A regional health authority runs its central supplies store with trailer docks, long corridors and too few porters. It will tender for **autonomous pallet trucks** that collect a loaded pallet, carry it to a ward lift or dock and set it down unattended. When a route is blocked, a porter on foot must be able to take over and drive the truck by hand. Bids are compared on price and on repair time by the authority's own fitters, so this is a middle-priced product with replaceable parts.

The pallets are 1200 mm deep and 1000 mm wide, with no boards across the underside of the entries. Each entry is 100 mm high and runs from 75 to 400 mm either side of the pallet's centreline. Loads stand up to 1600 mm high, pallet included. Floors are dry indoor concrete, up to 10 mm out of flat across the truck. Dock ramps are at most 5 m long.

The maker is a steel fabricator with a small machine shop, building 200 trucks a year. It cannot pay for press dies or injection moulds, and its edge-finishing machine takes nothing longer than 300 mm.

| Need | Target or limit |
|---|---|
| Payload | 1500 kg, centred 600 mm from the fork face |
| Lift | at least 100 mm, within 5 s laden |
| Speed on the level | at least 1.3 m/s empty, 0.9 m/s laden |
| Ramp | stop, hold and restart laden on 4% |
| Size, hand control parked | at most 1700 long, 900 wide, 2100 mm high |
| Outer turning radius | at most 1450 mm |
| Mass | at most 300 kg |
| Supply | 24 V; 2.5 h of mixed work between charges |
| Safety | ISO 3691-4 |

# The design

**What the brief asks of the structure**

The payload weighs 1500 × 9.81 = 14.7 kN. With the truck at about 265 kg, 2% rolling resistance is 346 N. A 4% ramp adds 692 N, and starting at 0.15 m/s² adds 265 N. The drive must therefore pull about 1300 N.

**1. Carry the load between wheels, not in front of them**

A counterbalanced truck needs no wheels under the pallet. With 1150 mm forks, the length limit leaves 550 mm of body. With front wheels 100 mm behind the fork face and ballast 400 mm behind them, it needs 1500 × 700/400 = 2600 kg of ballast. That breaks the mass limit.

So load rollers stand inside the forks, and one steered drive wheel carries the other end. The forks are 680 mm over their outsides and 180 mm wide each. They occupy 160 to 340 mm from the centreline, inside the pallet entries. Their top is at 90 mm, 10 mm below the entry's roof.

**2. Raise heel and tip together with one ram**

Separate tip cylinders would need hoses down the forks. Instead, one Ø40 ram lifts the fork frame at its heel. The frame hangs on two upper links and two crank arms, all 160 mm between pins, which form a parallelogram. A mast would guide the frame as well, but would still need a linkage to the tips. Here the crank arms do both jobs: as they swing 44°, short ears on the same shaft push a rod down each fork, and the rods swing the roller carriers down.

- Lifting payload and fork frame takes (1500 + 95) × 9.81 = 15.6 kN before friction. With friction I estimate up to 18.4 kN, still to be tested. The 160 bar relief valve allows 16 × 1257 mm² = 20.1 kN.
- A pump of 2.1 l/min moves the ram at 35,000/1257 = 28 mm/s, so 120 mm takes 4.3 s.

**3. Size the rods for the first millimetre of lift**

With the forks down, each side's rollers carry 14.7 × 805/1127/2 = 5.3 kN on a 152 mm arm. The rod works on only 29.5 mm, so it pushes with 27 kN. With the forks up this falls to about 21 kN.

- The rod is Ø26 S355, 848 mm between pins. It buckles at π²EI/L² = 65 kN.
- Its screwed ends are 42CrMo4. Their Ø13.2 neck sees 27,100/137 = 198 MPa.
- Left- and right-hand M16 threads let a bar turn the rod to level the forks, 4 mm a turn.
- The lift shaft is Ø38 42CrMo4. At mid-lift, where the torque peaks, each side's 865 N m gives 81 MPa in torsion. A bearing stands on each side of each rod.

**4. Forks as folded channels**

The rollers must hide inside the fork, which rules out solid bars. Each fork is a 5 mm S355 channel. 12 × 16 mm bars stiffen the feet of its shallower heel flanges. I estimate 115 MPa at rated load, to be confirmed by strain gauge. Two Ø80 × 70 rollers per fork sit in a rocking bogie, so both keep touching the floor.

**5. A drive unit that turns beside the lift shaft**

The lift shaft's surface is 124 mm from the steering axis. The swivelling unit stays within 118 mm. A motor outside the wheel would add at least its 26 mm stator and hit the shaft, so the motor lies inside the Ø210 wheel. Two gear stages give (83/17) × (82/18) = 22.2:1.

| Axis | Needed | Available |
|---|---|---|
| Drive, laden start on 4% | 1300 N × 0.105 m = 137 N m | 7.5 × 22.2 × 0.94 = 156 N m peak |
| Drive, laden on the level | 346 N × 0.105 m = 36 N m | 56 N m continuous |
| Holding on 4% | 692 N × 0.105 m = 73 N m | 8 × 22.2 = 178 N m brake |
| Steering at standstill | 0.7 × 5.6 kN × 25 mm = 98 N m | 115 N m |
| Lift | 15.6 kN plus friction | 20.1 kN at relief |

The steering motor drives through a 40:1 reducer and a 5:1 gear pair. A crossed roller ring carries the drive unit. Its steering gear doubles as the yoke that the motor plate and gear case bolt to.

**6. Stay level on poor floors**

One drive wheel and two bogies find the floor by themselves, but the body could tip sideways. Two sprung castors, 510 mm apart, steady it. Each starts at 14.7 N/mm × 20 mm = 294 N, which leaves the laden drive wheel 5.6 kN. To pull 1300 N it needs a friction below 0.3, even when a ramp shifts some of that weight to the bogies. They can rise 12 mm. Over a hollow they hang clear, but the drive wheel and bogies still hold the load. Its centre lies 250 × 805/1127 = 179 mm inside the line from drive wheel to bogie. A floor that falls 10 mm between the bogies, 500 mm apart, shifts even the load's top, at 1710 mm, by only 34 mm.

**7. Hand control by wire**

A shaft from tiller to wheel would crowd the passage through the ring, where the motor leads rise, and would swing the tiller during automatic travel. The tiller therefore only reports its angle, within ±60°, and the steering motor follows. A gas spring returns it upright.

**8. See over the load**

A raised 1600 mm load stands at about 1710 mm. The navigation lidar's window starts at 1810 mm, on an 80 × 60 × 4 box-section post. Two corner scanners and a contact bumper guard people at floor level. A sensor in each fork tip guards the reversing end.

**9. Leads and hose**

- Three 10 mm² motor leads are clamped above the tyre and twist in the Ø56 passage through the ring.
- The DN6 hose bends once, at R100, to a burst valve in the cylinder.
- Tip-sensor leads run through short steel tubes under each fork's top, then along the upper links.
- The front cover's leads end in one plug, except the hand charger's, which plug into the battery.

**Making 200 a year without dies**

- Frame and chassis: laser-cut S355, folded where needed and MIG welded. Pivot holes are reamed in line after welding, because welding moves them.
- Lift shaft: preheated to about 250 °C before its arms and ears are welded on, then cooled slowly, because 42CrMo4 can crack if welded cold.
- Large blanks: edges brushed before folding, since they do not fit the finishing machine.
- Pins: turned from heat-treated 42CrMo4.
- Gears: C45, hobbed; the drive gears and steering pinion are hardened.
- Gear case and cover: milled aluminium.
- Front cover: ABS sheet bent hot. Top cover: vacuum formed, because its terraces cannot be folded.
- Pods, guard, clamp and ram hood: printed PA12.
- Bought: motors, brake, bearings, hydraulics, battery, sensors, controls and tiller head.

**Assembly and service**

1. Weld the fork frame; fit crank, rods, carriers and rollers.
2. Build the drive unit; its gears and bearings are pressed on while their shafts can still be backed up.
3. Weld the chassis; fit the ring and steering motor, then raise the drive unit from below.
4. Fit cylinder, links, post, power unit and hose; shim and pin on the fork frame.
5. Fit castors, battery, electronics and top bridge, then skirt, covers and tiller.
6. Bleed the ram, level the forks and lidar, and calibrate.

With the front cover off, the battery is held by two screws and slides forward. A tyre change means lowering the drive unit and removing its steering gear, encoder, brake and motor plate; the gear case stays shut.

**Check against the brief**

| Target | Verdict |
|---|---|
| 1500 kg at 600 mm | to be proved by load test |
| Lift 100 mm in 5 s | 120 mm met; 4.3 s to be timed laden |
| Speed 1.3 m/s empty, 0.9 m/s laden | met: 1.48 m/s at 3000 rpm; 1.0 m/s laden, set by the controller |
| 4% ramp | start and hold met by calculation; stop met: the brake's spare (178 − 73)/0.105 = 1000 N halts 1765 kg from 1.0 m/s within 0.9 m of closing; motor heating to be tested |
| Size 1700 × 900 × 2100 mm | met: 1515 × 790 × 1860 mm over the bumper; about 1610 mm long with the parked tiller swung |
| Turning radius 1450 mm | met: 1287 mm at the bumper, or about 1380 mm with the tiller swung |
| Mass | about 265 kg, to be weighed |
| 24 V, 2.5 h | 24 V met; 1440 Wh × 0.8 at an assumed average of 385 W gives 3 h, to be tested |
| 10 mm out of flat | laden, steady by calculation; the castors rise 12 mm over a hump but cannot reach down into a hollow, so rocking and the drive wheel's grip are to be tested with the truck empty |
| ISO 3691-4 | to be assessed |
| Middle price | not costed |
| Repair time | not known; battery and tyre changes to be timed with fitters |

Weak spots still open, to be settled before release:

- Climbing 4% needs 109 N m, twice the continuous rating, so it suits short ramps only. A 5 m ramp takes 5 s at 1.0 m/s; the heat of repeated climbs must be worked out. If it is too much, the controller must space them out, as the wheel has no room for a larger motor.
- The last gear pair's teeth see about 340 MPa at peak torque and need a fatigue calculation, then a life test. If they fall short, they must be made of case-hardened alloy steel, as the gear case has no room for a wider face.
- The bulkheads' free inner edges carry the link lugs and need a stress calculation, then strain gauges. If the 8 mm plate is overstressed, the edges need a welded flange.



design.py (build123d, millimetres) builds the pieces and their assembly, and ends with product, the parts list, where each made piece names the folder of its shop programs. Its other words: bodies: what moves as one, the first standing still; joins: how the copies of a body hold; joints: a tree, each at 0 in the pose drawn; stops: copies that meet at the end of a range; loops: pins that close a linkage; couples: gears, screws, belts and cables; rolls: how it runs on the floor; springs: their two ends; cables: drawn only; order: each copy with the way it comes from, and how far; show: about six seconds of the product at work; along: threaded on before the wire is fixed; bends: pressed aside as the other moves; carries: the load of its use; yearly: how many are made in a year; spec: the ratings, loads, sizes and flows of such a product; drives: what moves each axis; tools: tool points with their payload. Part 1 of 6:

FILE: design.py
"""Autonomous pallet truck, 1500 kg. x across (the post at +x), y toward the fork tips from the fork face, z up."""
import math
from collections import namedtuple
from functools import cache

from build123d import *


# ---------------------------------------------------------------- forks and lift
FORK_L, FORK_W, FORK_H, FORK_T, FORK_BEND = 1150, 180, 70, 5, 12
FORK_SPAN = 680
FORK_X = (FORK_SPAN - FORK_W) / 2
FORK_TOP = 90
FORK_HEEL_H, FORK_DEEPENS = 50, (470, 540)
STIFFENER_T, STIFFENER_H, STIFFENER_END = 12, 16, 650
CONDUIT_D, CONDUIT_T, CONDUIT_L, CONDUIT_PITCH = 14, 1.5, 160, 250  # four lengths carry each tip sensor's lead
CONDUIT_X, CONDUIT_Z = 178, FORK_TOP - FORK_T - CONDUIT_D / 2
CONDUIT_YS = [40 + k * CONDUIT_PITCH for k in range(4)]  # the last gap lets the carrier's spring pin be driven out
TIP_SEAM, TIP_TAPER, TIP_NOSE_W, TIP_H = 805, 985, 100, 42
TIP_SENSOR_Y, TIP_SENSOR_Z, TIP_WINDOW = 1065, 68, (88, 60)
LIFT = 120
BACK_Y, BACK_T, BACK_TOP, CHEEK_X, CHEEK_Y, CHEEK_TOP, CHEEK_LOW = -26, 8, 576, 380, -130, 556, 58
BACK_IN = BACK_Y - BACK_T
BACK_BEND = 3 * BACK_T  # outside radius of the cheeks' folds
STEP_R = 12  # each cheek's load passes this inside corner, where the plate's lower edge steps up
HEEL_KNEE, HEEL_LEAN, HEEL_T = 125, 30, 8
RAM_Y, RAM_D, BARREL_D, RAM_FOOT_Z, RAM_HEAD_Z = -72, 40, 55, 314, 543
RIB_X, RIB_T, RIB_TOP, RIB_Y = 36, 12, 563, -92
HOOD_W, HOOD_Y, HOOD_H, HOOD_T = 102, -114, 45, 3
LINK_L = 160
LINK_RUN = math.sqrt(LINK_L**2 - (LIFT / 2) ** 2)
PIVOT_Y, CRANK_Z, LINK_Z = -62, 96, 347  # the parallelogram's pins on the fork frame
ANCHOR_Y = PIVOT_Y - LINK_RUN  # and on the chassis, half the lift higher
ANCHOR_ZS = (CRANK_Z + LIFT / 2, LINK_Z + LIFT / 2)
LUG_T, LINK_T, LINK_GAP = 12, 15, 21  # the gap takes a link, its bush's flange, and shims that are chosen to suit the weldments
CRANK_D, CRANK_HALF, CRANK_LUG_X = 38, 280, 291.25
SADDLE_X, SADDLE_T, SHELL_D, SHELL_L = 207.5, 25, 42, 20  # a second bearing beside each push rod
CRANK_R, CRANK_ANGLE = 38, 42
CARRIER_Y, CARRIER_Z, CARRIER_L, CARRIER_R, CARRIER_ANGLE = 770, 38, 152, 31, 18
CARRIER_D, CARRIER_BORE, CARRIER_TIE, CARRIER_ARM_X, EAR_X, BOSS_T, BOSS_SIZE = 25, 19, (36, 4), 54.5, 17, 20, (80, 36)
CARRIER_HALF = CARRIER_ARM_X + LINK_T / 2
ROLLER_D, ROLLER_W, ROLLER_PITCH, BOGIE_T, SHIM_T = 80, 70, 100, 8, 2
AXLE_Z = ROLLER_D / 2
BOGIE_Y = CARRIER_Y + CARRIER_L
BOGIE_X = ROLLER_W / 2 + SHIM_T + BOGIE_T / 2
ROD_D, ROD_L, ROD_START, ROD_NUT = 26, 724, 57, 8  # the heel's lock nut stands clear of the crank's ears, however it is turned
EYE_W, EYE_R, EYE_START, SHANK_L, TOE_W, TOE_R, TOE_START = 20, 13.5, 38, 44, 92, 12.5, 48
ROD_HEEL = (PIVOT_Y - CRANK_R * math.sin(math.radians(CRANK_ANGLE)), CRANK_Z - CRANK_R * math.cos(math.radians(CRANK_ANGLE)))
ROD_TOE = (CARRIER_Y - CARRIER_R * math.sin(math.radians(CARRIER_ANGLE)), CARRIER_Z + CARRIER_R * math.cos(math.radians(CARRIER_ANGLE)))
ROD_SPAN = math.dist(ROD_HEEL, ROD_TOE)
PIN_PLAY, PIN_TIGHT, PIN_SEAT, PIN_END_PLAY = 0.05, 0.04, 10, 1.5  # a pin runs free, but for a short seat in its first lug

# ---------------------------------------------------------------- body
NOSE_Y, BOW_R, SIDE_X, FACET_X, FACET_Y, CORNER_R, BODY_END, SKIN = -335, 1250, 365, 322, -262, 20, -106, 3
FLOOR_Z, FLOOR_T, SKIRT_TOP, SEAM_Z = 45, 10, 268, 500
BUMPER_Z, BUMPER_OUT = 82, 30
SLOT_X, SLOT_Y, SLOT_Z, NICHE_X, NICHE_Y, NICHE_TOP = 152, -148, (130, 182), 302, -240, 252
STRIP_X, STRIP_Z, PAD_Z = 226, 476, 232
POD_Y, POD_Z, POD_SIZE, POD_DEEP, POD_PITCH = -161, 431, (50, 118), 10, 37
POD_WALL, BEZEL_W, BEZEL_T, BEZEL_TIP = 3, 6, 1.5, 84
VENT_Y, VENT_L, VENT_Z, VENT_PITCH, VENT_COUNT = -220, 48, 415, 15, 5
SOCKET_Y, SOCKET_Z = -212, 317
RIM_Z, LEDGE_Z, BROW_Z, DECK_Z, PLINTH_Z, COVER_T, COVER_END = 494, 556, 566, 581, 586, 3, -42
STOP_AT, START_AT, COVER_SCREW_AT = (315, -256), (326, -219), (343, -188)
PANEL_T, PANEL_SCREWS = 4, [(105, -138), (240, -132)]
PANEL_HOLE = 22.3  # 22 mm panel switches
WEB_X, WEB_T, WEB_FRONT, WEB_TOP = 138, 12, -252, 543
WEB_IN, WEB_OUT = WEB_X - WEB_T / 2, WEB_X + WEB_T / 2
LINK_X = WEB_OUT + LINK_GAP / 2
LUG_X = WEB_OUT + LINK_GAP + LUG_T / 2
WALL_T, TRAY_T, BRIDGE_T, SHELF_T, SHELF_Z, TAB_T = 8, 8, 10, 25, 300, 5
WALL_FRONT = BODY_END - WALL_T
INNER_X = SIDE_X - SKIN
CASTOR_AT, CASTOR_D, CASTOR_W, CASTOR_TRAIL, CASTOR_TOP, CASTOR_TRAVEL = (255, -195), 75, 46, 20, 102, (0, 12)
SLEEVE_TOP, SPRING_SEAT, SPRING_L, SPRING_FREE, SPRING_D, SPRING_WIRE = SKIRT_TOP - TRAY_T, 112, 90, 110, 56, 6
SPRING_COILS, CROSS_PIN_Z = 7, 226
PUMP_AT, PUMP_Z = (230, -159), 382
ELBOW_AT, HOSE_Z, HOSE_D, HOSE_R, HOSE_TURN = (255, -222), 371, 15, 100, 55  # DN6 wire-braid hose
BATTERY_X, BATTERY_Y, BATTERY_TOP = (-324, -184), (-280, -40), 488  # it slides out under the top cover's rim
RACK_T, RACK_W, RACK_Z = 6, 300, (330, 540)  # electronics plate
BOARD_SIZE, BOARD_AT, BOARD_T, BOARD_LIFT = (100, 76), (-76, 376), 1.6, 8

# ---------------------------------------------------------------- steering and drive
STEER_Y, STEER_RANGE, STEER_STOP = -205, 90, 95
WHEEL_D, WHEEL_W, HUB_D = 210, 70, 180
TYRE_LIP_D, TYRE_LIP_T, TYRE_PCD, TYRE_PLAY = 148, 6, 164, 0.06  # the tyre's steel ring slides on the hub, and is bolted by its lip
DRIVE_M, PINION_Z, FIRST_Z, COUNTER_Z, WHEEL_Z, BACKLASH = 1.5, 17, 83, 18, 82, 0.12
GEAR_GAP = DRIVE_M * (PINION_Z + FIRST_Z) / 2
STEER_M, STEER_PINION_Z, STEER_GEAR_Z, STEER_MOTOR_ANGLE = 2, 20, 100, 138
STEER_GAP = STEER_M * (STEER_PINION_Z + STEER_GEAR_Z) / 2
STEER_MOTOR_AT = (STEER_GAP * math.cos(math.radians(STEER_MOTOR_ANGLE)), STEER_GAP * math.sin(math.radians(STEER_MOTOR_ANGLE)))
YOKE_Z, YOKE_TEETH, SLEW_Z, SLEW_H, SLEW_D, SLEW_PCD, STOP_R = 256, (4, 22), 280, 22, (80, 165), (97, 148), 89
STOP_D, STOP_DEEP = 10, 14
SLEW_TOP = SLEW_Z + SLEW_H
YOKE_UP = YOKE_Z - WHEEL_D / 2  # the yoke above the axle
PLATE_X, CASE_X, CASE_WALL, CASE_HALF, CASE_ROOM, LID_T = (-62, -47), (38, 87), 52, 72, 66, 12  # along the axle
LID_RIM_T, LID_RIM_W = 6, 18  # the cover's thin rim keeps the unit within R118, 6 clear of the lift shaft
HOUSING_X, HOUSING_FLANGE, HOUSING_PCD, STATOR_D, STATOR_X = (-49, 15), 126, 112, 85, (-34, -8)
MAGNET_X = (STATOR_X[0] - 2, STATOR_X[1] + 2)
NJ_BORE, NJ_RACE, NJ_RIB, NJ_LIP, NJ_D, NJ_W, NJ_ROLLER_L, NJ_PLAY = 15, 19.3, 21.9, 27.7, 35, 11, 6, 0.04  # cylindrical roller bearing NJ 202
BRAKE_D, BRAKE_L, BRAKE_PCD, BRAKE_DISC = 103, 42.8, 90, 7
BRAKE_BACK = PLATE_X[0] - BRAKE_L
SEAT, SLIP, BONDED = 0.01, 0.02, 0.03  # a turning bearing ring is this tight (k5, N7), a standing one slides in (H7, g6); play for retaining compound
GEAR_TIGHT = (0.03, 0.03, 0.05)  # the keyed gears are pressed on too: pinion, first gear, wheel gear
CABLE_BORE, FLANGE_T, ANGLE_D, ANGLE_Z, ANGLE_T, READER_GAP = 56, 8, (64, 80), 329, 10, 0.6
PHASE_D, CLAMP_UP, CLAMP_H = 7, 115, 12  # three 10 mm2 motor leads, clamped just above the tyre
REDUCER_D, REDUCER_Z, REDUCER_PCD = 60, 308, 50

# ---------------------------------------------------------------- tiller
TILLER_POSE, SWIVEL = -14, 60  # the tiller only tells the steering motor its angle; its stops keep the grips clear of the post
SHAFT_D, SHAFT_BORE, SHAFT_Z, TILLER_RING_D, TILLER_RING_Z = 35, 27, (510, 624), 60, 514
NECK_D, NECK_BUSH_D, NECK_FLANGE, NECK_PCD, SWIVEL_STOP_R, NOSE_W, STOP_PLATE_T, WAVE_H = 48, 39, 84, 68, 38, 16, 8, 2.2
HINGE = (-71, 626)  # y from the steering axis, z
STRUT_FOOT, STRUT_HEAD, STRUT_PIN, STRUT_EYE = (-94, 600), (-77, 801), 8, 10
CLEVIS_W, CLEVIS_Z, CLEVIS_FRONT, CLEVIS_BOLT_Z = 56, (590, 644), -106, 606
ARM_W, ARM_D, ARM_T, ARM_CORNER, ARM_Y, ARM_Z = 60, 50, 3, 10, -85, 674
ARM_STRAIGHT, ARM_BEND_R, ARM_BEND, ARM_NECK, ARM_SOCKET = 271, 300, 12, 44, 50
TILLER_EAR_T, TILLER_SWING, BAND_H, BAND_T, ARM_CLIP_Z = 6, 90, 24, 2, 708
ZONE_SWITCH_AT, FLAG_END = (-57, 602), 280  # the ear covers the switch from 20 to 65 degrees of tiller, where the truck may drive

# ---------------------------------------------------------------- post
POST_W, POST_D, POST_T, POST_CORNER, POST_Z = 80, 60, 4, 8, (275, 1805)
POST_X, POST_Y = SIDE_X - POST_W / 2, BODY_END + POST_D / 2
POST_BOLTS = [(x, z) for x in (-16, 16) for z in (295, 520)]
POST_CABLE_Z, WAY_D = 335, 30  # the harness passes grommets of one size, here and in the electronics plate
POST_CLIP_Z = 1665
LIDAR_Y, LIDAR_D, HEIGHT, PERCH_Z, PERCH_T, LEVEL_SIZE, LEVEL_T, LEVEL_GAP, LEVEL_CHAMFER = -153, 85, 1860, 1700, 12, 90, 20, 6, 12
LAMP_Y, LAMP_Z, LAMP_D, LAMP_TILT, LAMP_SPAN, STRAP_T = -162, 1648, 68, 40, 72, 3
SCREEN_X, SCREEN_Y, SCREEN_Z, SCREEN_T = (150, 368), (-135, -72), (1405, 1573), 3
SCREEN_MID, SCREEN_SIZE, SCREEN_CUTOUT = (258.5, 1484), (204, 150), (192, 138)  # 7 inch panel cut-out
BEACON_AT, AERIALS_AT = (183, -103), [(224, -88), (254, -88)]
COLLAR_Z, COLLAR_T = 588, 12

# ---------------------------------------------------------------- helpers
X, Y, Z = Vector(1, 0, 0), Vector(0, 1, 0), Vector(0, 0, 1)
PITCH = {3: 0.5, 4: 0.7, 5: 0.8, 6: 1, 8: 1.25, 10: 1.5, 12: 1.75, 16: 2}
Bore = namedtuple("Bore", "at along d depth kind blind sink pitch", defaults=("drill", False, 0, 0))  # kind: drill, tap or ream


def polar(r, angle):
    return r * math.cos(math.radians(angle)), r * math.sin(math.radians(angle))


def ring_of(pcd, count, start=0):
    return [polar(pcd / 2, start + 360 * k / count) for k in range(count)]


def both(half):
    """An outline's right half, continued by its mirror image."""
    return [*half, *[(-p[0], *p[1:]) for p in reversed(half)]]


def outline(points, holes=(), plane=Plane.XY):
    """A polygon of (x, y) or (x, y, corner radius), less round holes (x, y, d)."""
    with BuildSketch() as sketch:
        Polygon(*[p[:2] for p in points], align=None)
        for p in points:
            if len(p) > 2 and p[2]:
                fillet(sketch.vertices().sort_by_distance((*p[:2], 0))[0], p[2])
        for x, y, d in holes:
            with Locations((x, y)):
                Circle(d / 2, mode=Mode.SUBTRACT)
    return plane * sketch.sketch


def oblong(x, y, w, h, r=0, plane=Plane.XY):
    return outline([(x + i * w / 2, y + j * h / 2, r) for i, j in ((-1, -1), (1, -1), (1, 1), (-1, 1))], plane=plane)


def dot(d, x=0, y=0, plane=Plane.XY):
    return plane.location * Pos(x, y) * Face(Wire.make_circle(d / 2))


def lever(discs, holes=(), plane=Plane.YZ):
    """The outline that wraps discs (x, y, r), given anticlockwise; r = 0 is a corner."""
    spans = []
    for (x0, y0, r0), (x1, y1, r1) in zip(discs, discs[1:] + discs[:1]):
        normal = math.degrees(math.atan2(y1 - y0, x1 - x0) - math.acos((r0 - r1) / math.hypot(x1 - x0, y1 - y0)))
        spans.append((Vector(x0, y0) + Vector(polar(r0, normal)), Vector(x1, y1) + Vector(polar(r1, normal)), normal))
    with BuildSketch() as sketch:
        with BuildLine():
            for (x, y, r), before, after in zip(discs, spans[-1:] + spans[:-1], spans):
                Line(after[0], after[1])
                if r:
                    ThreePointArc(before[1], Vector(x, y) + Vector(polar(r, before[2] + (after[2] - before[2]) % 360 / 2)), after[0])
        make_face()
        for x, y, d in holes:
            with Locations((x, y)):
                Circle(d / 2, mode=Mode.SUBTRACT)
    return plane * sketch.sketch


def beside(points, gap):
    """An open path moved to its left by gap; corner radii shrink to suit."""
    ways = [(Vector(b[:2]) - Vector(a[:2])).normalized() for a, b in zip(points, points[1:])]
    moved = []
    for p, a, b in zip(points, ways[:1] + ways, ways + ways[-1:]):
        q = Vector(p[:2]) + Z.cross(a + b) * (gap / (1 + a.dot(b)))
        moved.append((q.X, q.Y, p[2] - gap if len(p) > 2 else 0))
    return moved


def strip(points, thickness, plane=Plane.XY):
    """The section of a bent sheet whose outside runs anticlockwise through points."""
    return outline([*points, *reversed(beside(points, thickness))], plane=plane)


def turned(profile):
    """The half section (r, z) of a round piece."""
    return outline(profile, plane=Plane.XZ)


def block(x, y, z, mode=Mode.ADD):
    add(Solid.make_box(x[1] - x[0], y[1] - y[0], z[1] - z[0], Plane((x[0], y[0], z[0]))), mode=mode)


def barrel(at, along, d, length, mode=Mode.ADD):
    add(Solid.make_cylinder(d / 2, length, Plane(at, z_dir=along)), mode=mode)


def core(hole):
    """Diameter and depth of the drill that makes a hole."""
    if hole.kind == "tap":
        pitch = hole.pitch or PITCH[hole.d]
        return round((hole.d - pitch) * 10 + 0.01) / 10, hole.depth + 3 * pitch * hole.blind
    return (hole.d - 0.2, hole.depth + 0.5 * hole.blind) if hole.kind == "ream" else (hole.d, hole.depth)


def bore(holes, above=0):
    """Cuts machined holes: blind ones end in the drill's point. On a hollow face the cut begins above the mouth."""
    tools = []
    for hole in holes:
        r, (d, deep) = hole.d / 2, core(hole)
        mouth = [(hole.sink / 2, 0), (r, hole.sink / 2 - r)] if hole.sink else [(r, -above)]
        floor = [(d / 2, hole.depth)] * (d < hole.d) + [(d / 2, deep)] * (deep > hole.depth) + [(0, deep + 0.3 * d)] if hole.blind else [(0, hole.depth)]
        section = Face(Wire.make_polygon([(a, 0, b) for a, b in [(0, -above), *mouth, (r, hole.depth), *floor]]))
        tools.append(Plane(hole.at, z_dir=hole.along) * Solid.revolve(section, 360, Axis.Z))
    add(tools, mode=Mode.SUBTRACT)


def across(spots, thickness, d, kind="drill", **more):
    """Holes along x, through a plate that lies about x = 0."""
    return [Bore((thickness / 2, y, z), -X, d, thickness, kind, **more) for y, z in spots]


def down(spots, top, d, depth, kind="drill", **more):
    return [Bore((x, y, top), -Z, d, depth, kind, **more) for x, y in spots]


def up(spots, bottom, d, depth, kind="drill", **more):
    return [Bore((x, y, bottom), Z, d, depth, kind, **more) for x, y in spots]


def facing(at, way):
    """A place whose z points along way."""
    return Location(Plane(at, z_dir=way))


def seats(place, holes, grip):
    """Where the screws stand that go into these holes through a grip."""
    return [place * facing(Vector(h.at) - Vector(h.along) * grip, -Vector(h.along)) for h in holes]


def teeth(module, count):
    """An involute spur gear with a tooth on +x."""
    pitch = module * count / 2
    base, tip, root = pitch * math.cos(math.radians(20)), pitch + module, pitch - 1.25 * module

    def half(r):
        involute = lambda a: math.tan(a) - a
        return math.degrees((math.pi * module / 2 - BACKLASH) / (2 * pitch) + involute(math.radians(20)) - involute(math.acos(min(base / r, 1))))

    low, edges = max(base, root), []
    for k in range(count):
        at = lambda r, side: polar(r, 360 * k / count + side * half(r))
        for side in (-1, 1):
            edges.append(Edge.make_three_point_arc(at(low, side), at((low + tip) / 2, side), at(tip, side)))
            edges += [Edge.make_line(at(root, side), at(low, side))] if low > root else []
        edges.append(Edge.make_three_point_arc(at(tip, -1), at(tip, 0), at(tip, 1)))
        edges.append(Edge.make_three_point_arc(at(root, 1), polar(root, 360 * (k + 0.5) / count), polar(root, 360 * (k + 1) / count - half(root))))
    return Face(Wire(edges))


def keyway(bore_d, width, deep, z0, z1):
    """A DIN 6885 keyway through a hub, toward +x."""
    block((0, bore_d / 2 + deep), (-width / 2, width / 2), (z0, z1), Mode.SUBTRACT)


KeySeat = namedtuple("KeySeat", "shaft width height length deep z")  # DIN 6885 A, on the +x side of a shaft
KEY_FIT = 0.02  # the seat is narrower than its key (P9)


def key_seat(key):
    with BuildSketch(Plane.YZ.offset(key.shaft / 2 - key.deep)) as slot:
        with Locations((0, key.z)):
            SlotOverall(key.length, key.width - KEY_FIT, rotation=90)
    extrude(slot.sketch, key.deep + 1, mode=Mode.SUBTRACT)


def bow_y(x, inset=0):
    return NOSE_Y + BOW_R - math.sqrt((BOW_R - inset) ** 2 - x * x)


def bow(x, z, inset=0):
    """A point of the curved front, and the way out of it."""
    return Vector(x, bow_y(x, inset), z), Vector(x, bow_y(x, inset) - NOSE_Y - BOW_R, 0).normalized()


def bow_plane(x, z):
    at, out = bow(x, z)
    return Plane(at, x_dir=Z.cross(out), z_dir=out)


FACET_WAY = (Vector(SIDE_X, FACET_Y) - Vector(FACET_X, bow_y(FACET_X))).normalized()


@cache
def plan(inset, end=BODY_END):
    """The body seen from above: a bowed front, a facet at each corner and straight sides."""
    corner = Vector(SIDE_X, FACET_Y)
    half = [p[:2] for p in beside([tuple(corner - FACET_WAY * 250)[:2], (SIDE_X, FACET_Y), (SIDE_X, end)], inset)]
    with BuildSketch() as sketch:
        Polygon(*both(half), align=None)
        with Locations((0, NOSE_Y + BOW_R)):
            Circle(BOW_R - inset, mode=Mode.INTERSECT)
        fillet(sketch.vertices().filter_by(lambda v: v.Y < end - 1), CORNER_R - inset)
    return sketch.sketch


def wrap_section():
    return plan(0) - plan(SKIN)


# ================================================================ fork frame
def fork_section():
    low = FORK_TOP - FORK_H
    return strip(both([(FORK_W / 2, low), (FORK_W / 2, FORK_TOP, FORK_BEND)]), FORK_T, Plane.XZ)


TIP_PATH = both([(FORK_W / 2, TIP_SEAM), (FORK_W / 2, TIP_TAPER, 300), (TIP_NOSE_W / 2, FORK_L, 46)])
TIP_SCREWS = down([(s * 52, TIP_SENSOR_Y) for s in (1, -1)], FORK_TOP, 4.5, FORK_T, sink=9)
FORK_PIVOT_HOLES = [Bore((s * FORK_W / 2, CARRIER_Y, CARRIER_Z), X * -s, 20, FORK_T, "ream") for s in (1, -1)]


def make_fork():
    flat = FORK_W / 2 - FORK_BEND
    with BuildPart() as fork:
        extrude(Pos(0, BACK_Y) * fork_section(), TIP_SEAM - BACK_Y, dir=Y)
        shallow = [(BACK_Y, 0), (FORK_DEEPENS[1], 0), (FORK_DEEPENS[1], FORK_TOP - FORK_H), (FORK_DEEPENS[0], FORK_TOP - FORK_HEEL_H), (BACK_Y, FORK_TOP - FORK_HEEL_H)]
        extrude(outline(shallow, plane=Plane.YZ), FORK_W, both=True, mode=Mode.SUBTRACT)
        top = Plane.XY.offset(FORK_TOP)
        extrude(outline(beside(TIP_PATH, FORK_T), plane=top), FORK_T, dir=-Z)
        for s in (1, -1):
            block(sorted((s * flat, s * FORK_W / 2)), (TIP_SEAM, TIP_SEAM + FORK_T), (0, FORK_TOP), Mode.SUBTRACT)  # bend relief
        windows = [oblong(0, BOGIE_Y, 104, 176, 14, top), oblong(0, TIP_SENSOR_Y, *TIP_WINDOW, 20, top), *[oblong(s * 52, CARRIER_Y - 10, 20, 36, 5, top) for s in (1, -1)]]
        for window in windows:
            extrude(window, FORK_T, dir=-Z, mode=Mode.SUBTRACT)
        bore(TIP_SCREWS + FORK_PIVOT_HOLES)
    return fork.part


def make_fork_stiffener():  # inside the foot of each shallow flange
    with BuildPart() as bar:
        block((-STIFFENER_T / 2, STIFFENER_T / 2), (BACK_Y, STIFFENER_END), (0, STIFFENER_H))
    return bar.part


def make_fork_conduit():  # stitch welded under the fork's top, with its mouths deburred
    with BuildPart() as tube:
        barrel((0, 0, 0), Y, CONDUIT_D, CONDUIT_L)
        barrel((0, 0, 0), Y, CONDUIT_D - 2 * CONDUIT_T, CONDUIT_L, Mode.SUBTRACT)
    return tube.part


def tip_section():
    return strip(TIP_PATH, FORK_T)


def make_tip_band():
    low = FORK_TOP - FORK_H
    with BuildPart() as band:
        extrude(Pos(0, 0, low) * tip_section(), FORK_H, dir=Z)
        rise = [(900, low), (FORK_L - 45, FORK_TOP - TIP_H), (FORK_L + 1, FORK_TOP - TIP_H), (FORK_L + 1, low)]
        extrude(outline(rise, plane=Plane.YZ), FORK_W, both=True, mode=Mode.SUBTRACT)
        barrel((0, FORK_L, TIP_SENSOR_Z), -Y, 14, FORK_T, Mode.SUBTRACT)
    return band.part


def back_section():
    return strip(both([(CHEEK_X, CHEEK_Y), (CHEEK_X, BACK_Y, BACK_BEND)]), BACK_T)


PAD_SCREWS = [(-96, 214), (-67, 214)]
CHEEK_HOLES = [Bore((CHEEK_X, y, z), -X, 4.5, BACK_T) for y, z in PAD_SCREWS] + [Bore((s * CHEEK_X, PIVOT_Y - 4, LINK_Z), X * -s, 24, BACK_T) for s in (1, -1)]  # a drift reaches the upper link pins
SENSOR_WAY, GROMMET_D = (FORK_X - 70, 70), 14


def make_back_plate():
    low = FORK_TOP - FORK_HEEL_H
    with BuildPart() as plate:
        extrude(Pos(0, 0, low) * back_section(), BACK_TOP - low, dir=Z)
        front = both([(345, low), (355, CHEEK_LOW, STEP_R), (CHEEK_X + 1, CHEEK_LOW), (CHEEK_X + 1, CHEEK_TOP), (355, CHEEK_TOP), (255, BACK_TOP)])
        extrude(outline(front, plane=Plane.XZ), 2 * CHEEK_Y, both=True, mode=Mode.INTERSECT)
        corners = [[(CHEEK_Y, CHEEK_TOP), (CHEEK_Y, 532), (-82, CHEEK_TOP)], [(CHEEK_Y, CHEEK_LOW), (-108, CHEEK_LOW), (CHEEK_Y, 82)], [(-88, CHEEK_LOW), (-56, CHEEK_LOW), (-72, 96, 5)]]
        for corner in corners:
            extrude(outline(corner, plane=Plane.YZ), CHEEK_X, both=True, mode=Mode.SUBTRACT)
        bore(CHEEK_HOLES)
        for s in (1, -1):
            way = [(s * FORK_X + u, z, r) for u, z, r in both([(18, low, 0), (18, FORK_TOP - FORK_T, 4)])]
            extrude(outline(way, plane=Plane.XZ), 2 * BACK_IN, both=True, mode=Mode.SUBTRACT)  # push rod
            barrel((s * SENSOR_WAY[0], BACK_Y, SENSOR_WAY[1]), -Y, GROMMET_D, BACK_T, Mode.SUBTRACT)  # sensor cable
    return plate.part


def heel_section():
    """It leans on the back plate with its inner edge; the weld fills the groove above."""
    end = BACK_Y + HEEL_T * math.cos(math.radians(HEEL_LEAN)) - 0.1
    return strip([(0, FORK_TOP), (0, HEEL_KNEE, 3 * HEEL_T), (end, HEEL_KNEE - end / math.tan(math.radians(HEEL_LEAN)))], HEEL_T, Plane.YZ)


def make_heel_beam():
    with BuildPart() as beam:
        extrude(heel_section(), CHEEK_X - BACK_BEND, both=True)
        block((-CHEEK_X, CHEEK_X), (BACK_Y - 10, BACK_Y), (0, BACK_TOP), Mode.SUBTRACT)
    return beam.part


RIB_HOLES = across([(RAM_Y, RAM_HEAD_Z)], RIB_T, 20, "ream")


def make_rib():
    with BuildPart() as rib:
        extrude(outline([(BACK_IN, 130), (BACK_IN, RIB_TOP), (RIB_Y, RIB_TOP), (RIB_Y, 505, 20), (-56, 350, 40), (-56, 152)], plane=Plane.YZ), RIB_T / 2, both=True)
        bore(RIB_HOLES)
    return rib.part


HOOD_SCREWS = down([(s * 10, RAM_Y) for s in (1, -1)], RIB_TOP + RIB_T, 5, RIB_T, "tap")


def make_cap_plate():
    with BuildPart() as plate:
        extrude(outline(both([(RIB_X + RIB_T / 2, RIB_Y), (RIB_X + RIB_T / 2, BACK_IN)]), plane=Plane.XY.offset(RIB_TOP)), RIB_T, dir=Z)
        bore(HOOD_SCREWS)
    return plate.part


def make_ram_hood():
    top = RIB_TOP + RIB_T + HOOD_T
    path = [(-HOOD_W / 2, BACK_IN - 0.5), (-HOOD_W / 2, -95, 14), (-20, HOOD_Y, 30), (20, HOOD_Y, 30), (HOOD_W / 2, -95, 14), (HOOD_W / 2, BACK_IN - 0.5)]
    with BuildPart() as hood:
        extrude(outline(path, plane=Plane.XY.offset(top)), HOOD_H, dir=-Z)
        extrude(outline(beside(path, HOOD_T), plane=Plane.XY.offset(top - HOOD_T)), HOOD_H, dir=-Z, mode=Mode.SUBTRACT)
        bore(down([h.at[:2] for h in HOOD_SCREWS], top, 5.5, HOOD_T))
    return hood.part


LUG_HOLES = across([(0, 0)], LUG_T, 20, "ream")


def make_frame_lug():
    reach = BACK_IN - PIVOT_Y
    with BuildPart() as lug:
        extrude(lever([(0, 0, 20), (reach, -32, 0), (reach, 32, 0)]), LUG_T / 2, both=True)
        bore(LUG_HOLES)
    return lug.part


CRANK_BUSH_D = 28


def make_crank_lug():
    reach = BACK_IN - PIVOT_Y
    with BuildPart() as lug:
        extrude(lever([(0, 0, 26), (reach, -38, 0), (reach, 44, 0)], [(0, 0, CRANK_BUSH_D)]), LINK_T / 2, both=True)
    return lug.part


SADDLE_HALF, SADDLE_BOLT_Z, CAP_GRIP, CAP_BACK = 41, 31, 25, 38
SADDLE_HOLES = [Bore((0, 0, s * SADDLE_BOLT_Z), Y, 10, 18, "tap", True) for s in (1, -1)]
CAP_HOLES = [Bore((0, -CAP_GRIP, s * SADDLE_BOLT_Z), Y, 10.5, CAP_GRIP) for s in (1, -1)]


def saddle_outline(seat=SHELL_D):
    reach = BACK_IN - PIVOT_Y
    return oblong(reach / 2, 0, reach, 2 * SADDLE_HALF, 0, Plane.YZ) - dot(seat, plane=Plane.YZ)


def make_bearing_saddle():
    with BuildPart() as saddle:
        extrude(saddle_outline(), SADDLE_T / 2, both=True)
        bore(SADDLE_HOLES)
    return saddle.part


def cap_outline(seat=SHELL_D):
    half = [(0, SADDLE_HALF), (-CAP_GRIP, SADDLE_HALF), (-CAP_GRIP, 21, 2), (-CAP_BACK, 13, 6)]
    return outline([*half, *[(y, -z, *r) for y, z, *r in reversed(half)]], plane=Plane.YZ) - dot(seat, plane=Plane.YZ)


def make_bearing_cap():
    with BuildPart() as cap:
        extrude(cap_outline(), SADDLE_T / 2, both=True)
        bore(CAP_HOLES)
    return cap.part


BOSS_HOLES = across([(0, 0)], BOSS_T, 20, "ream") + up([(0, 0)], -BOSS_SIZE[1] / 2, 5, BOSS_SIZE[1])


def make_pivot_boss():
    with BuildPart() as boss:
        extrude(oblong(0, 0, *BOSS_SIZE, 12, Plane.YZ), BOSS_T / 2, both=True)
        bore(BOSS_HOLES)
    return boss.part


GUIDE_T, GUIDE_W, GUIDE_Y, GUIDE_LOW = 6, 46, -81, 194
GUIDE_LAP = 15  # the pad laps the post with the forks down, so it never meets the post's end
GUIDE_TOP = POST_Z[0] + GUIDE_LAP
GUIDE_HOLES = across(PAD_SCREWS, GUIDE_T, 5)  # for brass inserts


def make_guide_pad():  # steadies the frame on the post
    with BuildPart() as pad:
        extrude(oblong(GUIDE_Y, (GUIDE_LOW + GUIDE_TOP) / 2, GUIDE_W, GUIDE_TOP - GUIDE_LOW, 5, Plane.YZ), GUIDE_T / 2, both=True)
        bore(GUIDE_HOLES)
    return pad.part


# ================================================================ lift linkage
STUB_IN = 45
STUB_PIN_X = CRANK_HALF - 30
CRANK_SEATS = [Bore((s * CRANK_HALF, 0, 0), X * -s, 25, STUB_IN + 3, "ream", True) for s in (1, -1)]
CRANK_CROSS = [Bore((s * STUB_PIN_X, 0, -CRANK_D / 2), Z, 6, CRANK_D) for s in (1, -1)]
CRANK_JOURNALS = [(CRANK_D - 0.1, s * SADDLE_X - SADDLE_T / 2, s * SADDLE_X + SADDLE_T / 2) for s in (1, -1)]  # ground


def make_lift_shaft():
    with BuildPart() as shaft:
        barrel((-CRANK_HALF, 0, 0), X, CRANK_D, 2 * CRANK_HALF)
        for d, start, end in CRANK_JOURNALS:
            barrel((start, 0, 0), X, CRANK_D + 1, end - start, Mode.SUBTRACT)
            barrel((start, 0, 0), X, d, end - start)
        bore(CRANK_SEATS + CRANK_CROSS)
    return shaft.part


ARM_END = (-LINK_RUN, LIFT / 2)
CRANK_ARM_HOLES = across([ARM_END], LINK_T, 23, "ream")


def make_crank_arm():
    with BuildPart() as arm:
        extrude(lever([(0, 0, 27), (*ARM_END, 21)], [(0, 0, CRANK_D + 0.2)]), LINK_T / 2, both=True)
        bore(CRANK_ARM_HOLES)
    return arm.part


CRANK_EAR_END = (ROD_HEEL[0] - PIVOT_Y, ROD_HEEL[1] - CRANK_Z)
CRANK_EAR_HOLES = across([CRANK_EAR_END], LUG_T, 16, "ream")


def make_crank_ear():
    with BuildPart() as ear:
        extrude(lever([(0, 0, 27), (*CRANK_EAR_END, 15)], [(0, 0, CRANK_D + 0.2)]), LUG_T / 2, both=True)
        bore(CRANK_EAR_HOLES)
    return ear.part


LINK_HOLES = across([(0, 0), ARM_END], LINK_T, 23, "ream")


def make_upper_link():
    with BuildPart() as link:
        extrude(lever([(0, 0, 19), (*ARM_END, 19)]), LINK_T / 2, both=True)
        bore(LINK_HOLES)
    return link.part


# The heel end is M16 left-hand and the toe end right-hand: a turn of the rod sets its length by 4 mm.
ROD_HOLES = [Bore((0, 0, z), Z * s, 16, 34, "tap", True) for z, s in ((0, 1), (ROD_L, -1))]
ROD_TOMMY = [Bore(along * -ROD_D / 2 + Z * z, along, 8, ROD_D) for along, z in ((X, 65), (Y, 85))]  # a bar turns it from under the fork


def make_push_rod():
    with BuildPart() as rod:
        barrel((0, 0, 0), Z, ROD_D, ROD_L)
        bore(ROD_HOLES + ROD_TOMMY)
    return rod.part


SHANK_BLANK = 17
EYE_HOLES = across([(0, 0)], EYE_W, 18, "ream")


def shank_profile(start):
    end = start + SHANK_L
    return [(0, start), (6.6, start), (6.6, start + 4), (8, start + 4), (8, end - 1.5), (6.5, end), (0, end)]


def eye_outline(end):
    with BuildSketch() as sketch:
        Circle(EYE_R)
        Rectangle(SHANK_BLANK, end, align=(Align.CENTER, Align.MIN))
        fillet(sketch.vertices().filter_by(lambda v: 0 < v.Y < EYE_R), 8)
    return Plane.YZ * sketch.sketch


def make_rod_eye():
    with BuildPart() as eye:
        extrude(eye_outline(EYE_START), EYE_W / 2, both=True)
        revolve(turned(shank_profile(EYE_START)), Axis.Z)
        bore(EYE_HOLES)
    return eye.part


TOE_HOLES = across([(0, 0)], TOE_W, 16, "ream") + [Bore((0, TOE_R, 0), -Y, 5, 2 * TOE_R)]


def toe_outline(end):
    return outline(both([(TOE_W / 2, -TOE_R, 2), (TOE_W / 2, 14, 3), (SHANK_BLANK / 2, TOE_START - 6, 8), (SHANK_BLANK / 2, end)]), plane=Plane.XZ)


def make_rod_head():
    """As wide as the room between the carrier's arms, so that the rod pushes straight on both."""
    with BuildPart() as head:
        extrude(toe_outline(TOE_START), TOE_R, both=True)
        revolve(turned(shank_profile(TOE_START)), Axis.Z)
        bore(TOE_HOLES)
    return head.part


def make_carrier_tube():
    """It only ties the two arms together."""
    with BuildPart() as tube:
        barrel((-CARRIER_HALF, 0, 0), X, CARRIER_D, 2 * CARRIER_HALF)
        barrel((-CARRIER_HALF, 0, 0), X, CARRIER_BORE, 2 * CARRIER_HALF, Mode.SUBTRACT)
    return tube.part


CARRIER_TOE, CARRIER_END = (ROD_TOE[0] - CARRIER_Y, ROD_TOE[1] - CARRIER_Z), (CARRIER_L, AXLE_Z - CARRIER_Z)
CARRIER_ARM_HOLES = [hole for spot, d in (((0, 0), 23), (CARRIER_TOE, 18), (CARRIER_END, 16)) for hole in across([spot], LINK_T, d, "ream")]


def make_carrier_arm():
    """A bell crank in one piece: pivot, push rod and bogie."""
    with BuildPart() as arm:
        extrude(lever([(0, 0, 18), (*CARRIER_END, 16), (*CARRIER_TOE, TOE_R)], [(*CARRIER_TIE, CARRIER_D + 0.2)]), LINK_T / 2, both=True)
        bore(CARRIER_ARM_HOLES)
    return arm.part


BOGIE_SCREWS = across([(s * ROLLER_PITCH / 2, 0) for s in (1, -1)], BOGIE_T, 8.4, sink=18)
BOGIE_HOLES = BOGIE_SCREWS + across([(0, 0)], BOGIE_T, 18, "ream")


def make_bogie_plate():
    with BuildPart() as plate:
        extrude(lever([(-ROLLER_PITCH / 2, 0, 18), (ROLLER_PITCH / 2, 0, 18)]), BOGIE_T / 2, both=True)
        bore(BOGIE_HOLES)
    return plate.part


AXLE_L = ROLLER_W + 2 * SHIM_T
AXLE_D = 20 + SEAT
AXLE_HOLES = [Bore((0, 0, z), Z * s, 8, 16, "tap", True) for z, s in ((0, 1), (AXLE_L, -1))]


def axle_profile(stock=0):
    r = AXLE_D / 2 + stock
    return [(0, 0), (9.5, 0), (r, 0.5), (r, AXLE_L - 0.5), (9.5, AXLE_L), (0, AXLE_L)]


def make_roller_axle():
    with BuildPart() as axle:
        revolve(turned(axle_profile()), Axis.Z)
        bore(AXLE_HOLES)
    return axle.part


Clip = namedtuple("Clip", "groove slot thick lug")  # DIN 471
CLIPS = {16: Clip(15.2, 1.1, 1, 3.7), 20: Clip(19, 1.3, 1.2, 4), 35: Clip(33, 1.6, 1.5, 5.6)}
Pin = namedtuple("Pin", "d grip head")
FOOT_LUG_X = 22
LINK_PIN = Pin(20, 2 * LUG_T + LINK_GAP + PIN_END_PLAY, 26)
FOOT_PIN = Pin(20, 2 * FOOT_LUG_X + LUG_T + PIN_END_PLAY, 26)
RAM_PIN = Pin(20, 2 * RIB_X + RIB_T + PIN_END_PLAY, 26)
ROD_PIN = Pin(16, 2 * EAR_X + LUG_T + PIN_END_PLAY, 20)
BOGIE_PIN = Pin(16, 2 * CARRIER_HALF + PIN_END_PLAY, 20)


def pin_profile(pin):
    """A headed pin with a tight seat under the head, which bears on z = 0, and a circlip groove."""
    r, seat, clip = (pin.d - PIN_PLAY) / 2, (pin.d + PIN_TIGHT) / 2, CLIPS[pin.d]
    groove = [(r, pin.grip), (clip.groove / 2, pin.grip), (clip.groove / 2, pin.grip + clip.slot), (r, pin.grip + clip.slot)]
    return [(0, -3), (pin.head / 2 - 0.5, -3), (pin.head / 2, -2.5), (pin.head / 2, 0), (seat, 0), (seat, PIN_SEAT), (r, PIN_SEAT + 1), *groove, (r, pin.grip + 3.2), (r - 0.8, pin.grip + 4), (0, pin.grip + 4)]


def plain_profile(d, length):
    r = (d - PIN_PLAY) / 2
    return [(0, 0), (r - 0.8, 0), (r, 0.8), (r, length - 0.8), (r - 0.8, length), (0, length)]


def round_piece(profile, holes=()):
    with BuildPart() as piece:
        revolve(turned(profile), Axis.Z)
        if holes:
            bore(holes)
    return piece.part


def make_link_pin():
    return round_piece(pin_profile(LINK_PIN))


def make_foot_pin():
    return round_piece(pin_profile(FOOT_PIN))


def make_ram_pin():
    return round_piece(pin_profile(RAM_PIN))


def make_rod_pin():
    return round_piece(pin_profile(ROD_PIN))


def make_bogie_pin():
    return round_piece(pin_profile(BOGIE_PIN))


STUB_L = STUB_IN + 20
STUB_PROFILE = plain_profile(25, STUB_L)
STUB_HOLES = [Bore((-12.5, 0, STUB_PIN_X - CRANK_HALF + STUB_IN), X, 6, 25)]
STUB_PULLER = down([(0, 0)], STUB_L, 8, 16, "tap", blind=True)  # a screw draws the pin out


def make_crank_pin():
    return round_piece(STUB_PROFILE, STUB_HOLES + STUB_PULLER)


TOE_PIN_PROFILE = plain_profile(16, 2 * CARRIER_HALF)
TOE_PIN_HOLES = [Bore((0, 8, CARRIER_HALF), -Y, 5, 16)]


def make_toe_pin():
    return round_piece(TOE_PIN_PROFILE, TOE_PIN_HOLES)


CARRIER_PIN_PROFILE = plain_profile(20, FORK_W)
CARRIER_PIN_HOLES = [Bore((10, 0, z), -X, 5, 20) for z in (FORK_T + BOSS_T / 2, FORK_W - FORK_T - BOSS_T / 2)]


def make_carrier_pin():
    return round_piece(CARRIER_PIN_PROFILE, CARRIER_PIN_HOLES)


# ================================================================ chassis
FLOOR_TOP, SHELF_TOP = FLOOR_Z + FLOOR_T, SHELF_Z + SHELF_T
WEB_BOXES = across([(-240, 508), (-128, 508)], WEB_T, 5, "tap")
LIMITS_AT, LIMIT_PROUD = [(-128, ANCHOR_ZS[1] + s * 52) for s in (1, -1)], 1.5  # the upper link covers a switch 3 mm short of each end of the lift
WEB_LIMIT = across(LIMITS_AT, WEB_T, 12, "tap", pitch=1)
WEB_RACK = [Bore((0, WEB_FRONT, z), Y, 5, 12, "tap", True) for z in (345, 528)]
WEB_BRIDGE = down([(0, -225), (0, -143)], WEB_TOP, 6, 14, "tap", blind=True)
WEB_HOLES = across([(ANCHOR_Y, z) for z in ANCHOR_ZS], WEB_T, 20, "ream") + WEB_BOXES + WEB_LIMIT + WEB_RACK + WEB_BRIDGE


def make_web():
    points = [(-318, FLOOR_TOP), (BODY_END, FLOOR_TOP), (BODY_END, WEB_TOP), (WEB_FRONT, WEB_TOP), (WEB_FRONT, SHELF_TOP, 2), (-308, SHELF_TOP), (-318, 300)]
    with BuildPart() as web:
        extrude(outline(points, plane=Plane.YZ), WEB_T / 2, both=True)
        for window in (oblong(-195, 360, 76, 48, 12, Plane.YZ), oblong(-200, 464, 70, 36, 15, Plane.YZ)):  # hose and cables
            extrude(window, WEB_T, both=True, mode=Mode.SUBTRACT)
        bore(WEB_HOLES)
    return web.part


FLOOR_HOLES = [Bore(bow(200, 0, SKIN)[0], -bow(200, 0, SKIN)[1], 5, 12, "tap", True), Bore((INNER_X, -145, 0), -X, 5, 12, "tap", True)]


def make_floor():
    with BuildPart() as floor:
        extrude(plan(SKIN), FLOOR_T / 2, both=True)
        block((WEB_IN, SIDE_X), (NOSE_Y, 0), (-FLOOR_T, FLOOR_T), Mode.INTERSECT)
        barrel((*CASTOR_AT, -FLOOR_T), Z, 146, 2 * FLOOR_T, Mode.SUBTRACT)
        bore(FLOOR_HOLES)
    return floor.part


TAB_Y, TAB_Z = -185, (232, 320)
SLEEVE_SCREWS = ring_of(72, 3, 90)
TRAY_SLEEVE = down([(CASTOR_AT[0] + x, CASTOR_AT[1] + y) for x, y in SLEEVE_SCREWS], TRAY_T / 2, 6, TRAY_T, "tap")
TRAY_FRONT = down([(200, -288), (280, -288)], TRAY_T / 2, 6, TRAY_T, "tap")
TRAY_HORN = down([(312, -205), (312, -140)], TRAY_T / 2, 5, TRAY_T, "tap")
COVER_PLUG_AT = (302, -246)
TRAY_PLUG = down([(COVER_PLUG_AT[0], COVER_PLUG_AT[1] + s * 25) for s in (1, -1)], TRAY_T / 2, 5, TRAY_T, "tap")
TRAY_HOLES = TRAY_SLEEVE + TRAY_FRONT + TRAY_HORN + TRAY_PLUG
TRAY_WAY = (163, -275, 26)  # scanner cable


def make_tray():
    with BuildPart() as tray:
        extrude(plan(SKIN + 0.5, WALL_FRONT), TRAY_T / 2, both=True)
        block((WEB_OUT, SIDE_X), (NOSE_Y, 0), (-TRAY_T, TRAY_T), Mode.INTERSECT)
        block((INNER_X - TAB_T, SIDE_X), (TAB_Y, 0), (-TRAY_T, TRAY_T), Mode.SUBTRACT)
        barrel((*TRAY_WAY[:2], -TRAY_T), Z, TRAY_WAY[2], 2 * TRAY_T, Mode.SUBTRACT)
        bore(TRAY_HOLES)
    return tray.part


Fuse = namedtuple("Fuse", "x z w h")
MAIN_FUSE, CONTROL_FUSE = Fuse(292, 425, 26, 82), Fuse(322, 402, 18, 36)
PUMP_BOLTS = [(PUMP_AT[0] + s * 25, PUMP_Z) for s in (1, -1)]
WALL_FUSE = [Bore((f.x, -WALL_T / 2, f.z + s * (f.h / 2 + 9)), Y, 5, WALL_T, "tap") for f in (MAIN_FUSE, CONTROL_FUSE) for s in (-1, 1)]
WALL_BRIDGE = down([(200, 0)], WEB_TOP, 4, 12, "tap", blind=True)
WALL_HOLES = WALL_FUSE + WALL_BRIDGE


def bulkhead_outline(holes=()):
    inner = LUG_X - LUG_T / 2
    return outline([(inner, FLOOR_TOP), (INNER_X, FLOOR_TOP), (INNER_X, RIM_Z - 8), (354, RIM_Z - 2), (354, WEB_TOP), (inner, WEB_TOP)], holes, Plane.XZ)


def make_bulkhead():
    holes = [(POST_X + x, z, 9) for x, z in POST_BOLTS] + [(x, z, 11) for x, z in PUMP_BOLTS] + [(POST_X, POST_CABLE_Z, WAY_D)]
    with BuildPart() as wall:
        extrude(bulkhead_outline(holes), WALL_T / 2, both=True)
        bore(WALL_HOLES)
    return wall.part

def make_battery_bulkhead():
    """The battery's rear end stands in its window."""
    wide, high = BATTERY_X[1] - BATTERY_X[0] + 6, BATTERY_TOP - SKIRT_TOP + 3
    with BuildPart() as wall:
        extrude(bulkhead_outline(), WALL_T / 2, both=True)
        extrude(oblong(-sum(BATTERY_X) / 2, SKIRT_TOP + high / 2, wide, high, 2.5, Plane.XZ), WALL_T, both=True, mode=Mode.SUBTRACT)
        bore(WALL_BRIDGE)
    return wall.part


SKIRT_SCREW, COVER_SIDE_SCREW = (-138, 249), (-171, 301)
TAB_HOLES = across([SKIRT_SCREW, COVER_SIDE_SCREW], TAB_T, 5, "tap")


def make_side_tab():
    with BuildPart() as tab:
        extrude(outline([(TAB_Y, TAB_Z[0], 4), (WALL_FRONT, TAB_Z[0]), (WALL_FRONT, TAB_Z[1]), (TAB_Y, TAB_Z[1], 4)], plane=Plane.YZ), TAB_T / 2, both=True)
        bore(TAB_HOLES)
    return tab.part


def make_link_lug():
    reach = WALL_FRONT - ANCHOR_Y
    with BuildPart() as lug:
        extrude(lever([(0, 0, 21), (reach, -34, 0), (reach, 34, 0)]), LUG_T / 2, both=True)
        bore(LUG_HOLES)
    return lug.part


def make_link_wall():
    """Beside the battery's window the upper link's lug stands on the tray."""
    reach, foot = WALL_FRONT - ANCHOR_Y, SKIRT_TOP - ANCHOR_ZS[1]
    with BuildPart() as wall:
        extrude(lever([(0, 0, 21), (-36, foot, 0), (reach, foot, 0), (reach, 34, 0)]), LUG_T / 2, both=True)
        bore(LUG_HOLES)
    return wall.part


SHELF_NOTCH, SHELF_BORE, REDUCER_PILOT = -100, 130, 36
SHELF_SEAT = (SLEW_D[1] + 0.04, SLEW_TOP - SHELF_Z)  # the slewing ring's pilot: diameter, depth
SHELF_SLEW = up(ring_of(SLEW_PCD[1], 10), SHELF_SEAT[1], 5, SHELF_T - SHELF_SEAT[1], "tap")
SHELF_READER = down([(78, s * 12) for s in (1, -1)], SHELF_T, 4, 11, "tap", blind=True)
STOP_ANGLE = STEER_STOP + 2 * math.degrees(math.asin(STOP_D / 2 / STOP_R))
SHELF_STOPS = up([polar(STOP_R, -90 + s * STOP_ANGLE) for s in (1, -1)], 0, STOP_D, SHELF_T)
REDUCER_SCREWS = ring_of(REDUCER_PCD, 4, STEER_MOTOR_ANGLE + 45)
SHELF_REDUCER = up([(STEER_MOTOR_AT[0] + x, STEER_MOTOR_AT[1] + y) for x, y in REDUCER_SCREWS], 0, 5.5, REDUCER_Z - SHELF_Z)
GUARD_R, GUARD_T, GUARD_LOW, GUARD_EAR_T = 31, 3, YOKE_Z + 1.5, 6
GUARD_EARS = [tuple(Vector(STEER_MOTOR_AT) + Vector(polar(GUARD_R + 8, STEER_MOTOR_ANGLE + turn)))[:2] for turn in (0, 90)]
SHELF_GUARD = up(GUARD_EARS, 0, 4, 9, "tap", blind=True)


def shelf_outline():
    return outline(both([(WEB_IN, -100), (WEB_IN, 118), (48, 118), (36, SHELF_NOTCH - STEER_Y)]), [(0, 0, SHELF_BORE)])


def make_shelf():
    with BuildPart() as shelf:
        extrude(shelf_outline(), SHELF_T, dir=Z)
        barrel((0, 0, 0), Z, *SHELF_SEAT, Mode.SUBTRACT)
        barrel((*STEER_MOTOR_AT, 0), Z, REDUCER_PILOT, SHELF_T, Mode.SUBTRACT)
        barrel((*STEER_MOTOR_AT, REDUCER_Z - SHELF_Z), Z, REDUCER_D + 2, SHELF_T, Mode.SUBTRACT)
        bore(SHELF_SLEW + SHELF_STOPS + SHELF_REDUCER + SHELF_GUARD + SHELF_READER)
    return shelf.part


def make_pinion_guard():
    """A cup under the shelf that keeps fingers out of the steering gears' mesh."""
    deep = SHELF_Z - GUARD_LOW
    with BuildPart() as guard:
        barrel((*STEER_MOTOR_AT, 0), -Z, 2 * (GUARD_R + GUARD_T), deep)
        for x, y in GUARD_EARS:
            barrel((x, y, 0), -Z, 14, GUARD_EAR_T)
        barrel((*STEER_MOTOR_AT, 0), -Z, 2 * GUARD_R, deep - 2, Mode.SUBTRACT)
        barrel((0, 0, 0), -Z, STEER_M * (STEER_GEAR_Z + 2) + 4, deep, Mode.SUBTRACT)
        bore(down(GUARD_EARS, 0, 4.5, GUARD_EAR_T))
    return guard.part


FOOT_LUG_HOLES = across([(RAM_Y, RAM_FOOT_Z)], LUG_T, 20, "ream")


def make_cylinder_lug():
    points = [(-138, SHELF_TOP), (SHELF_NOTCH, SHELF_TOP), (SHELF_NOTCH, 292), (RAM_Y + 21, 292, 20), (RAM_Y + 21, 336, 20), (-105, 346, 10), (-138, SHELF_TOP + 10)]
    with BuildPart() as lug:
        extrude(outline(points, plane=Plane.YZ), LUG_T / 2, both=True)
        bore(FOOT_LUG_HOLES)
    return lug.part


BRIDGE_TOP = WEB_TOP + BRIDGE_T
BRIDGE_COVER = down([(s * COVER_SCREW_AT[0], COVER_SCREW_AT[1]) for s in (1, -1)], BRIDGE_TOP, 5, BRIDGE_T, "tap")
BRIDGE_PANEL = down([(s * x, y) for s in (1, -1) for x, y in PANEL_SCREWS], BRIDGE_TOP, 4, BRIDGE_T, "tap")
BRIDGE_READER = up([(s * 14, STEER_Y + 48) for s in (1, -1)], WEB_TOP, 4, BRIDGE_T, "tap")
NECK_SCREWS = ring_of(NECK_PCD, 4, 45)
BRIDGE_NECK = down([(x, STEER_Y + y) for x, y in NECK_SCREWS], BRIDGE_TOP, 6, BRIDGE_T, "tap")
SWIVEL_STOP_ANGLE = SWIVEL + math.degrees(math.asin((NOSE_W + STOP_D) / 2 / SWIVEL_STOP_R))
BRIDGE_STOPS = down([(x, STEER_Y + y) for s in (1, -1) for x, y in [polar(SWIVEL_STOP_R, -90 + s * SWIVEL_STOP_ANGLE)]], BRIDGE_TOP, STOP_D, BRIDGE_T)
BRIDGE_WEB = down([(s * WEB_X, h.at[1]) for s in (1, -1) for h in WEB_BRIDGE], BRIDGE_TOP, 6.6, BRIDGE_T)
BRIDGE_WALL = down([(s * WALL_BRIDGE[0].at[0], BODY_END - WALL_T / 2) for s in (1, -1)], BRIDGE_TOP, 4.5, BRIDGE_T)
BRIDGE_HOLES = BRIDGE_NECK + BRIDGE_STOPS + BRIDGE_COVER + BRIDGE_PANEL + BRIDGE_READER + BRIDGE_WEB + BRIDGE_WALL


def make_top_bridge():
    half = [(150, -251, 10), (150, -152, 10), (315, -152, 10), (333, -198, 5), (351, -198, 5), (351, BODY_END - 1), (270, BODY_END - 1), (262, -98), (60, -98, 5), (50, -124, 5)]
    with BuildPart() as bridge:
        extrude(outline(both(half), [(0, STEER_Y, NECK_D)], Plane.XY.offset(WEB_TOP)), BRIDGE_T, dir=Z)
        bore(BRIDGE_HOLES)
    return bridge.part


SLEEVE_L, SLEEVE_FLANGE = SLEEVE_TOP - 140, 13
SLEEVE_STEP = SLEEVE_TOP - SPRING_SEAT - SPRING_L
SLEEVE_PROFILE = [(12.5, 0), (43.5, 0), (44, -0.5), (44, -SLEEVE_FLANGE), (28, -SLEEVE_FLANGE), (28, -SLEEVE_STEP), (20.5, -SLEEVE_STEP), (20.5, 1 - SLEEVE_L), (19.5, -SLEEVE_L), (12.5, -SLEEVE_L)]
SLEEVE_HOLES = down(SLEEVE_SCREWS, 0, 6.6, SLEEVE_FLANGE)
SLEEVE_SLOT = (CROSS_PIN_Z - SLEEVE_TOP + sum(CASTOR_TRAVEL) / 2, CASTOR_TRAVEL[1] - CASTOR_TRAVEL[0] + 8.2, 8.2)  # middle, length, width
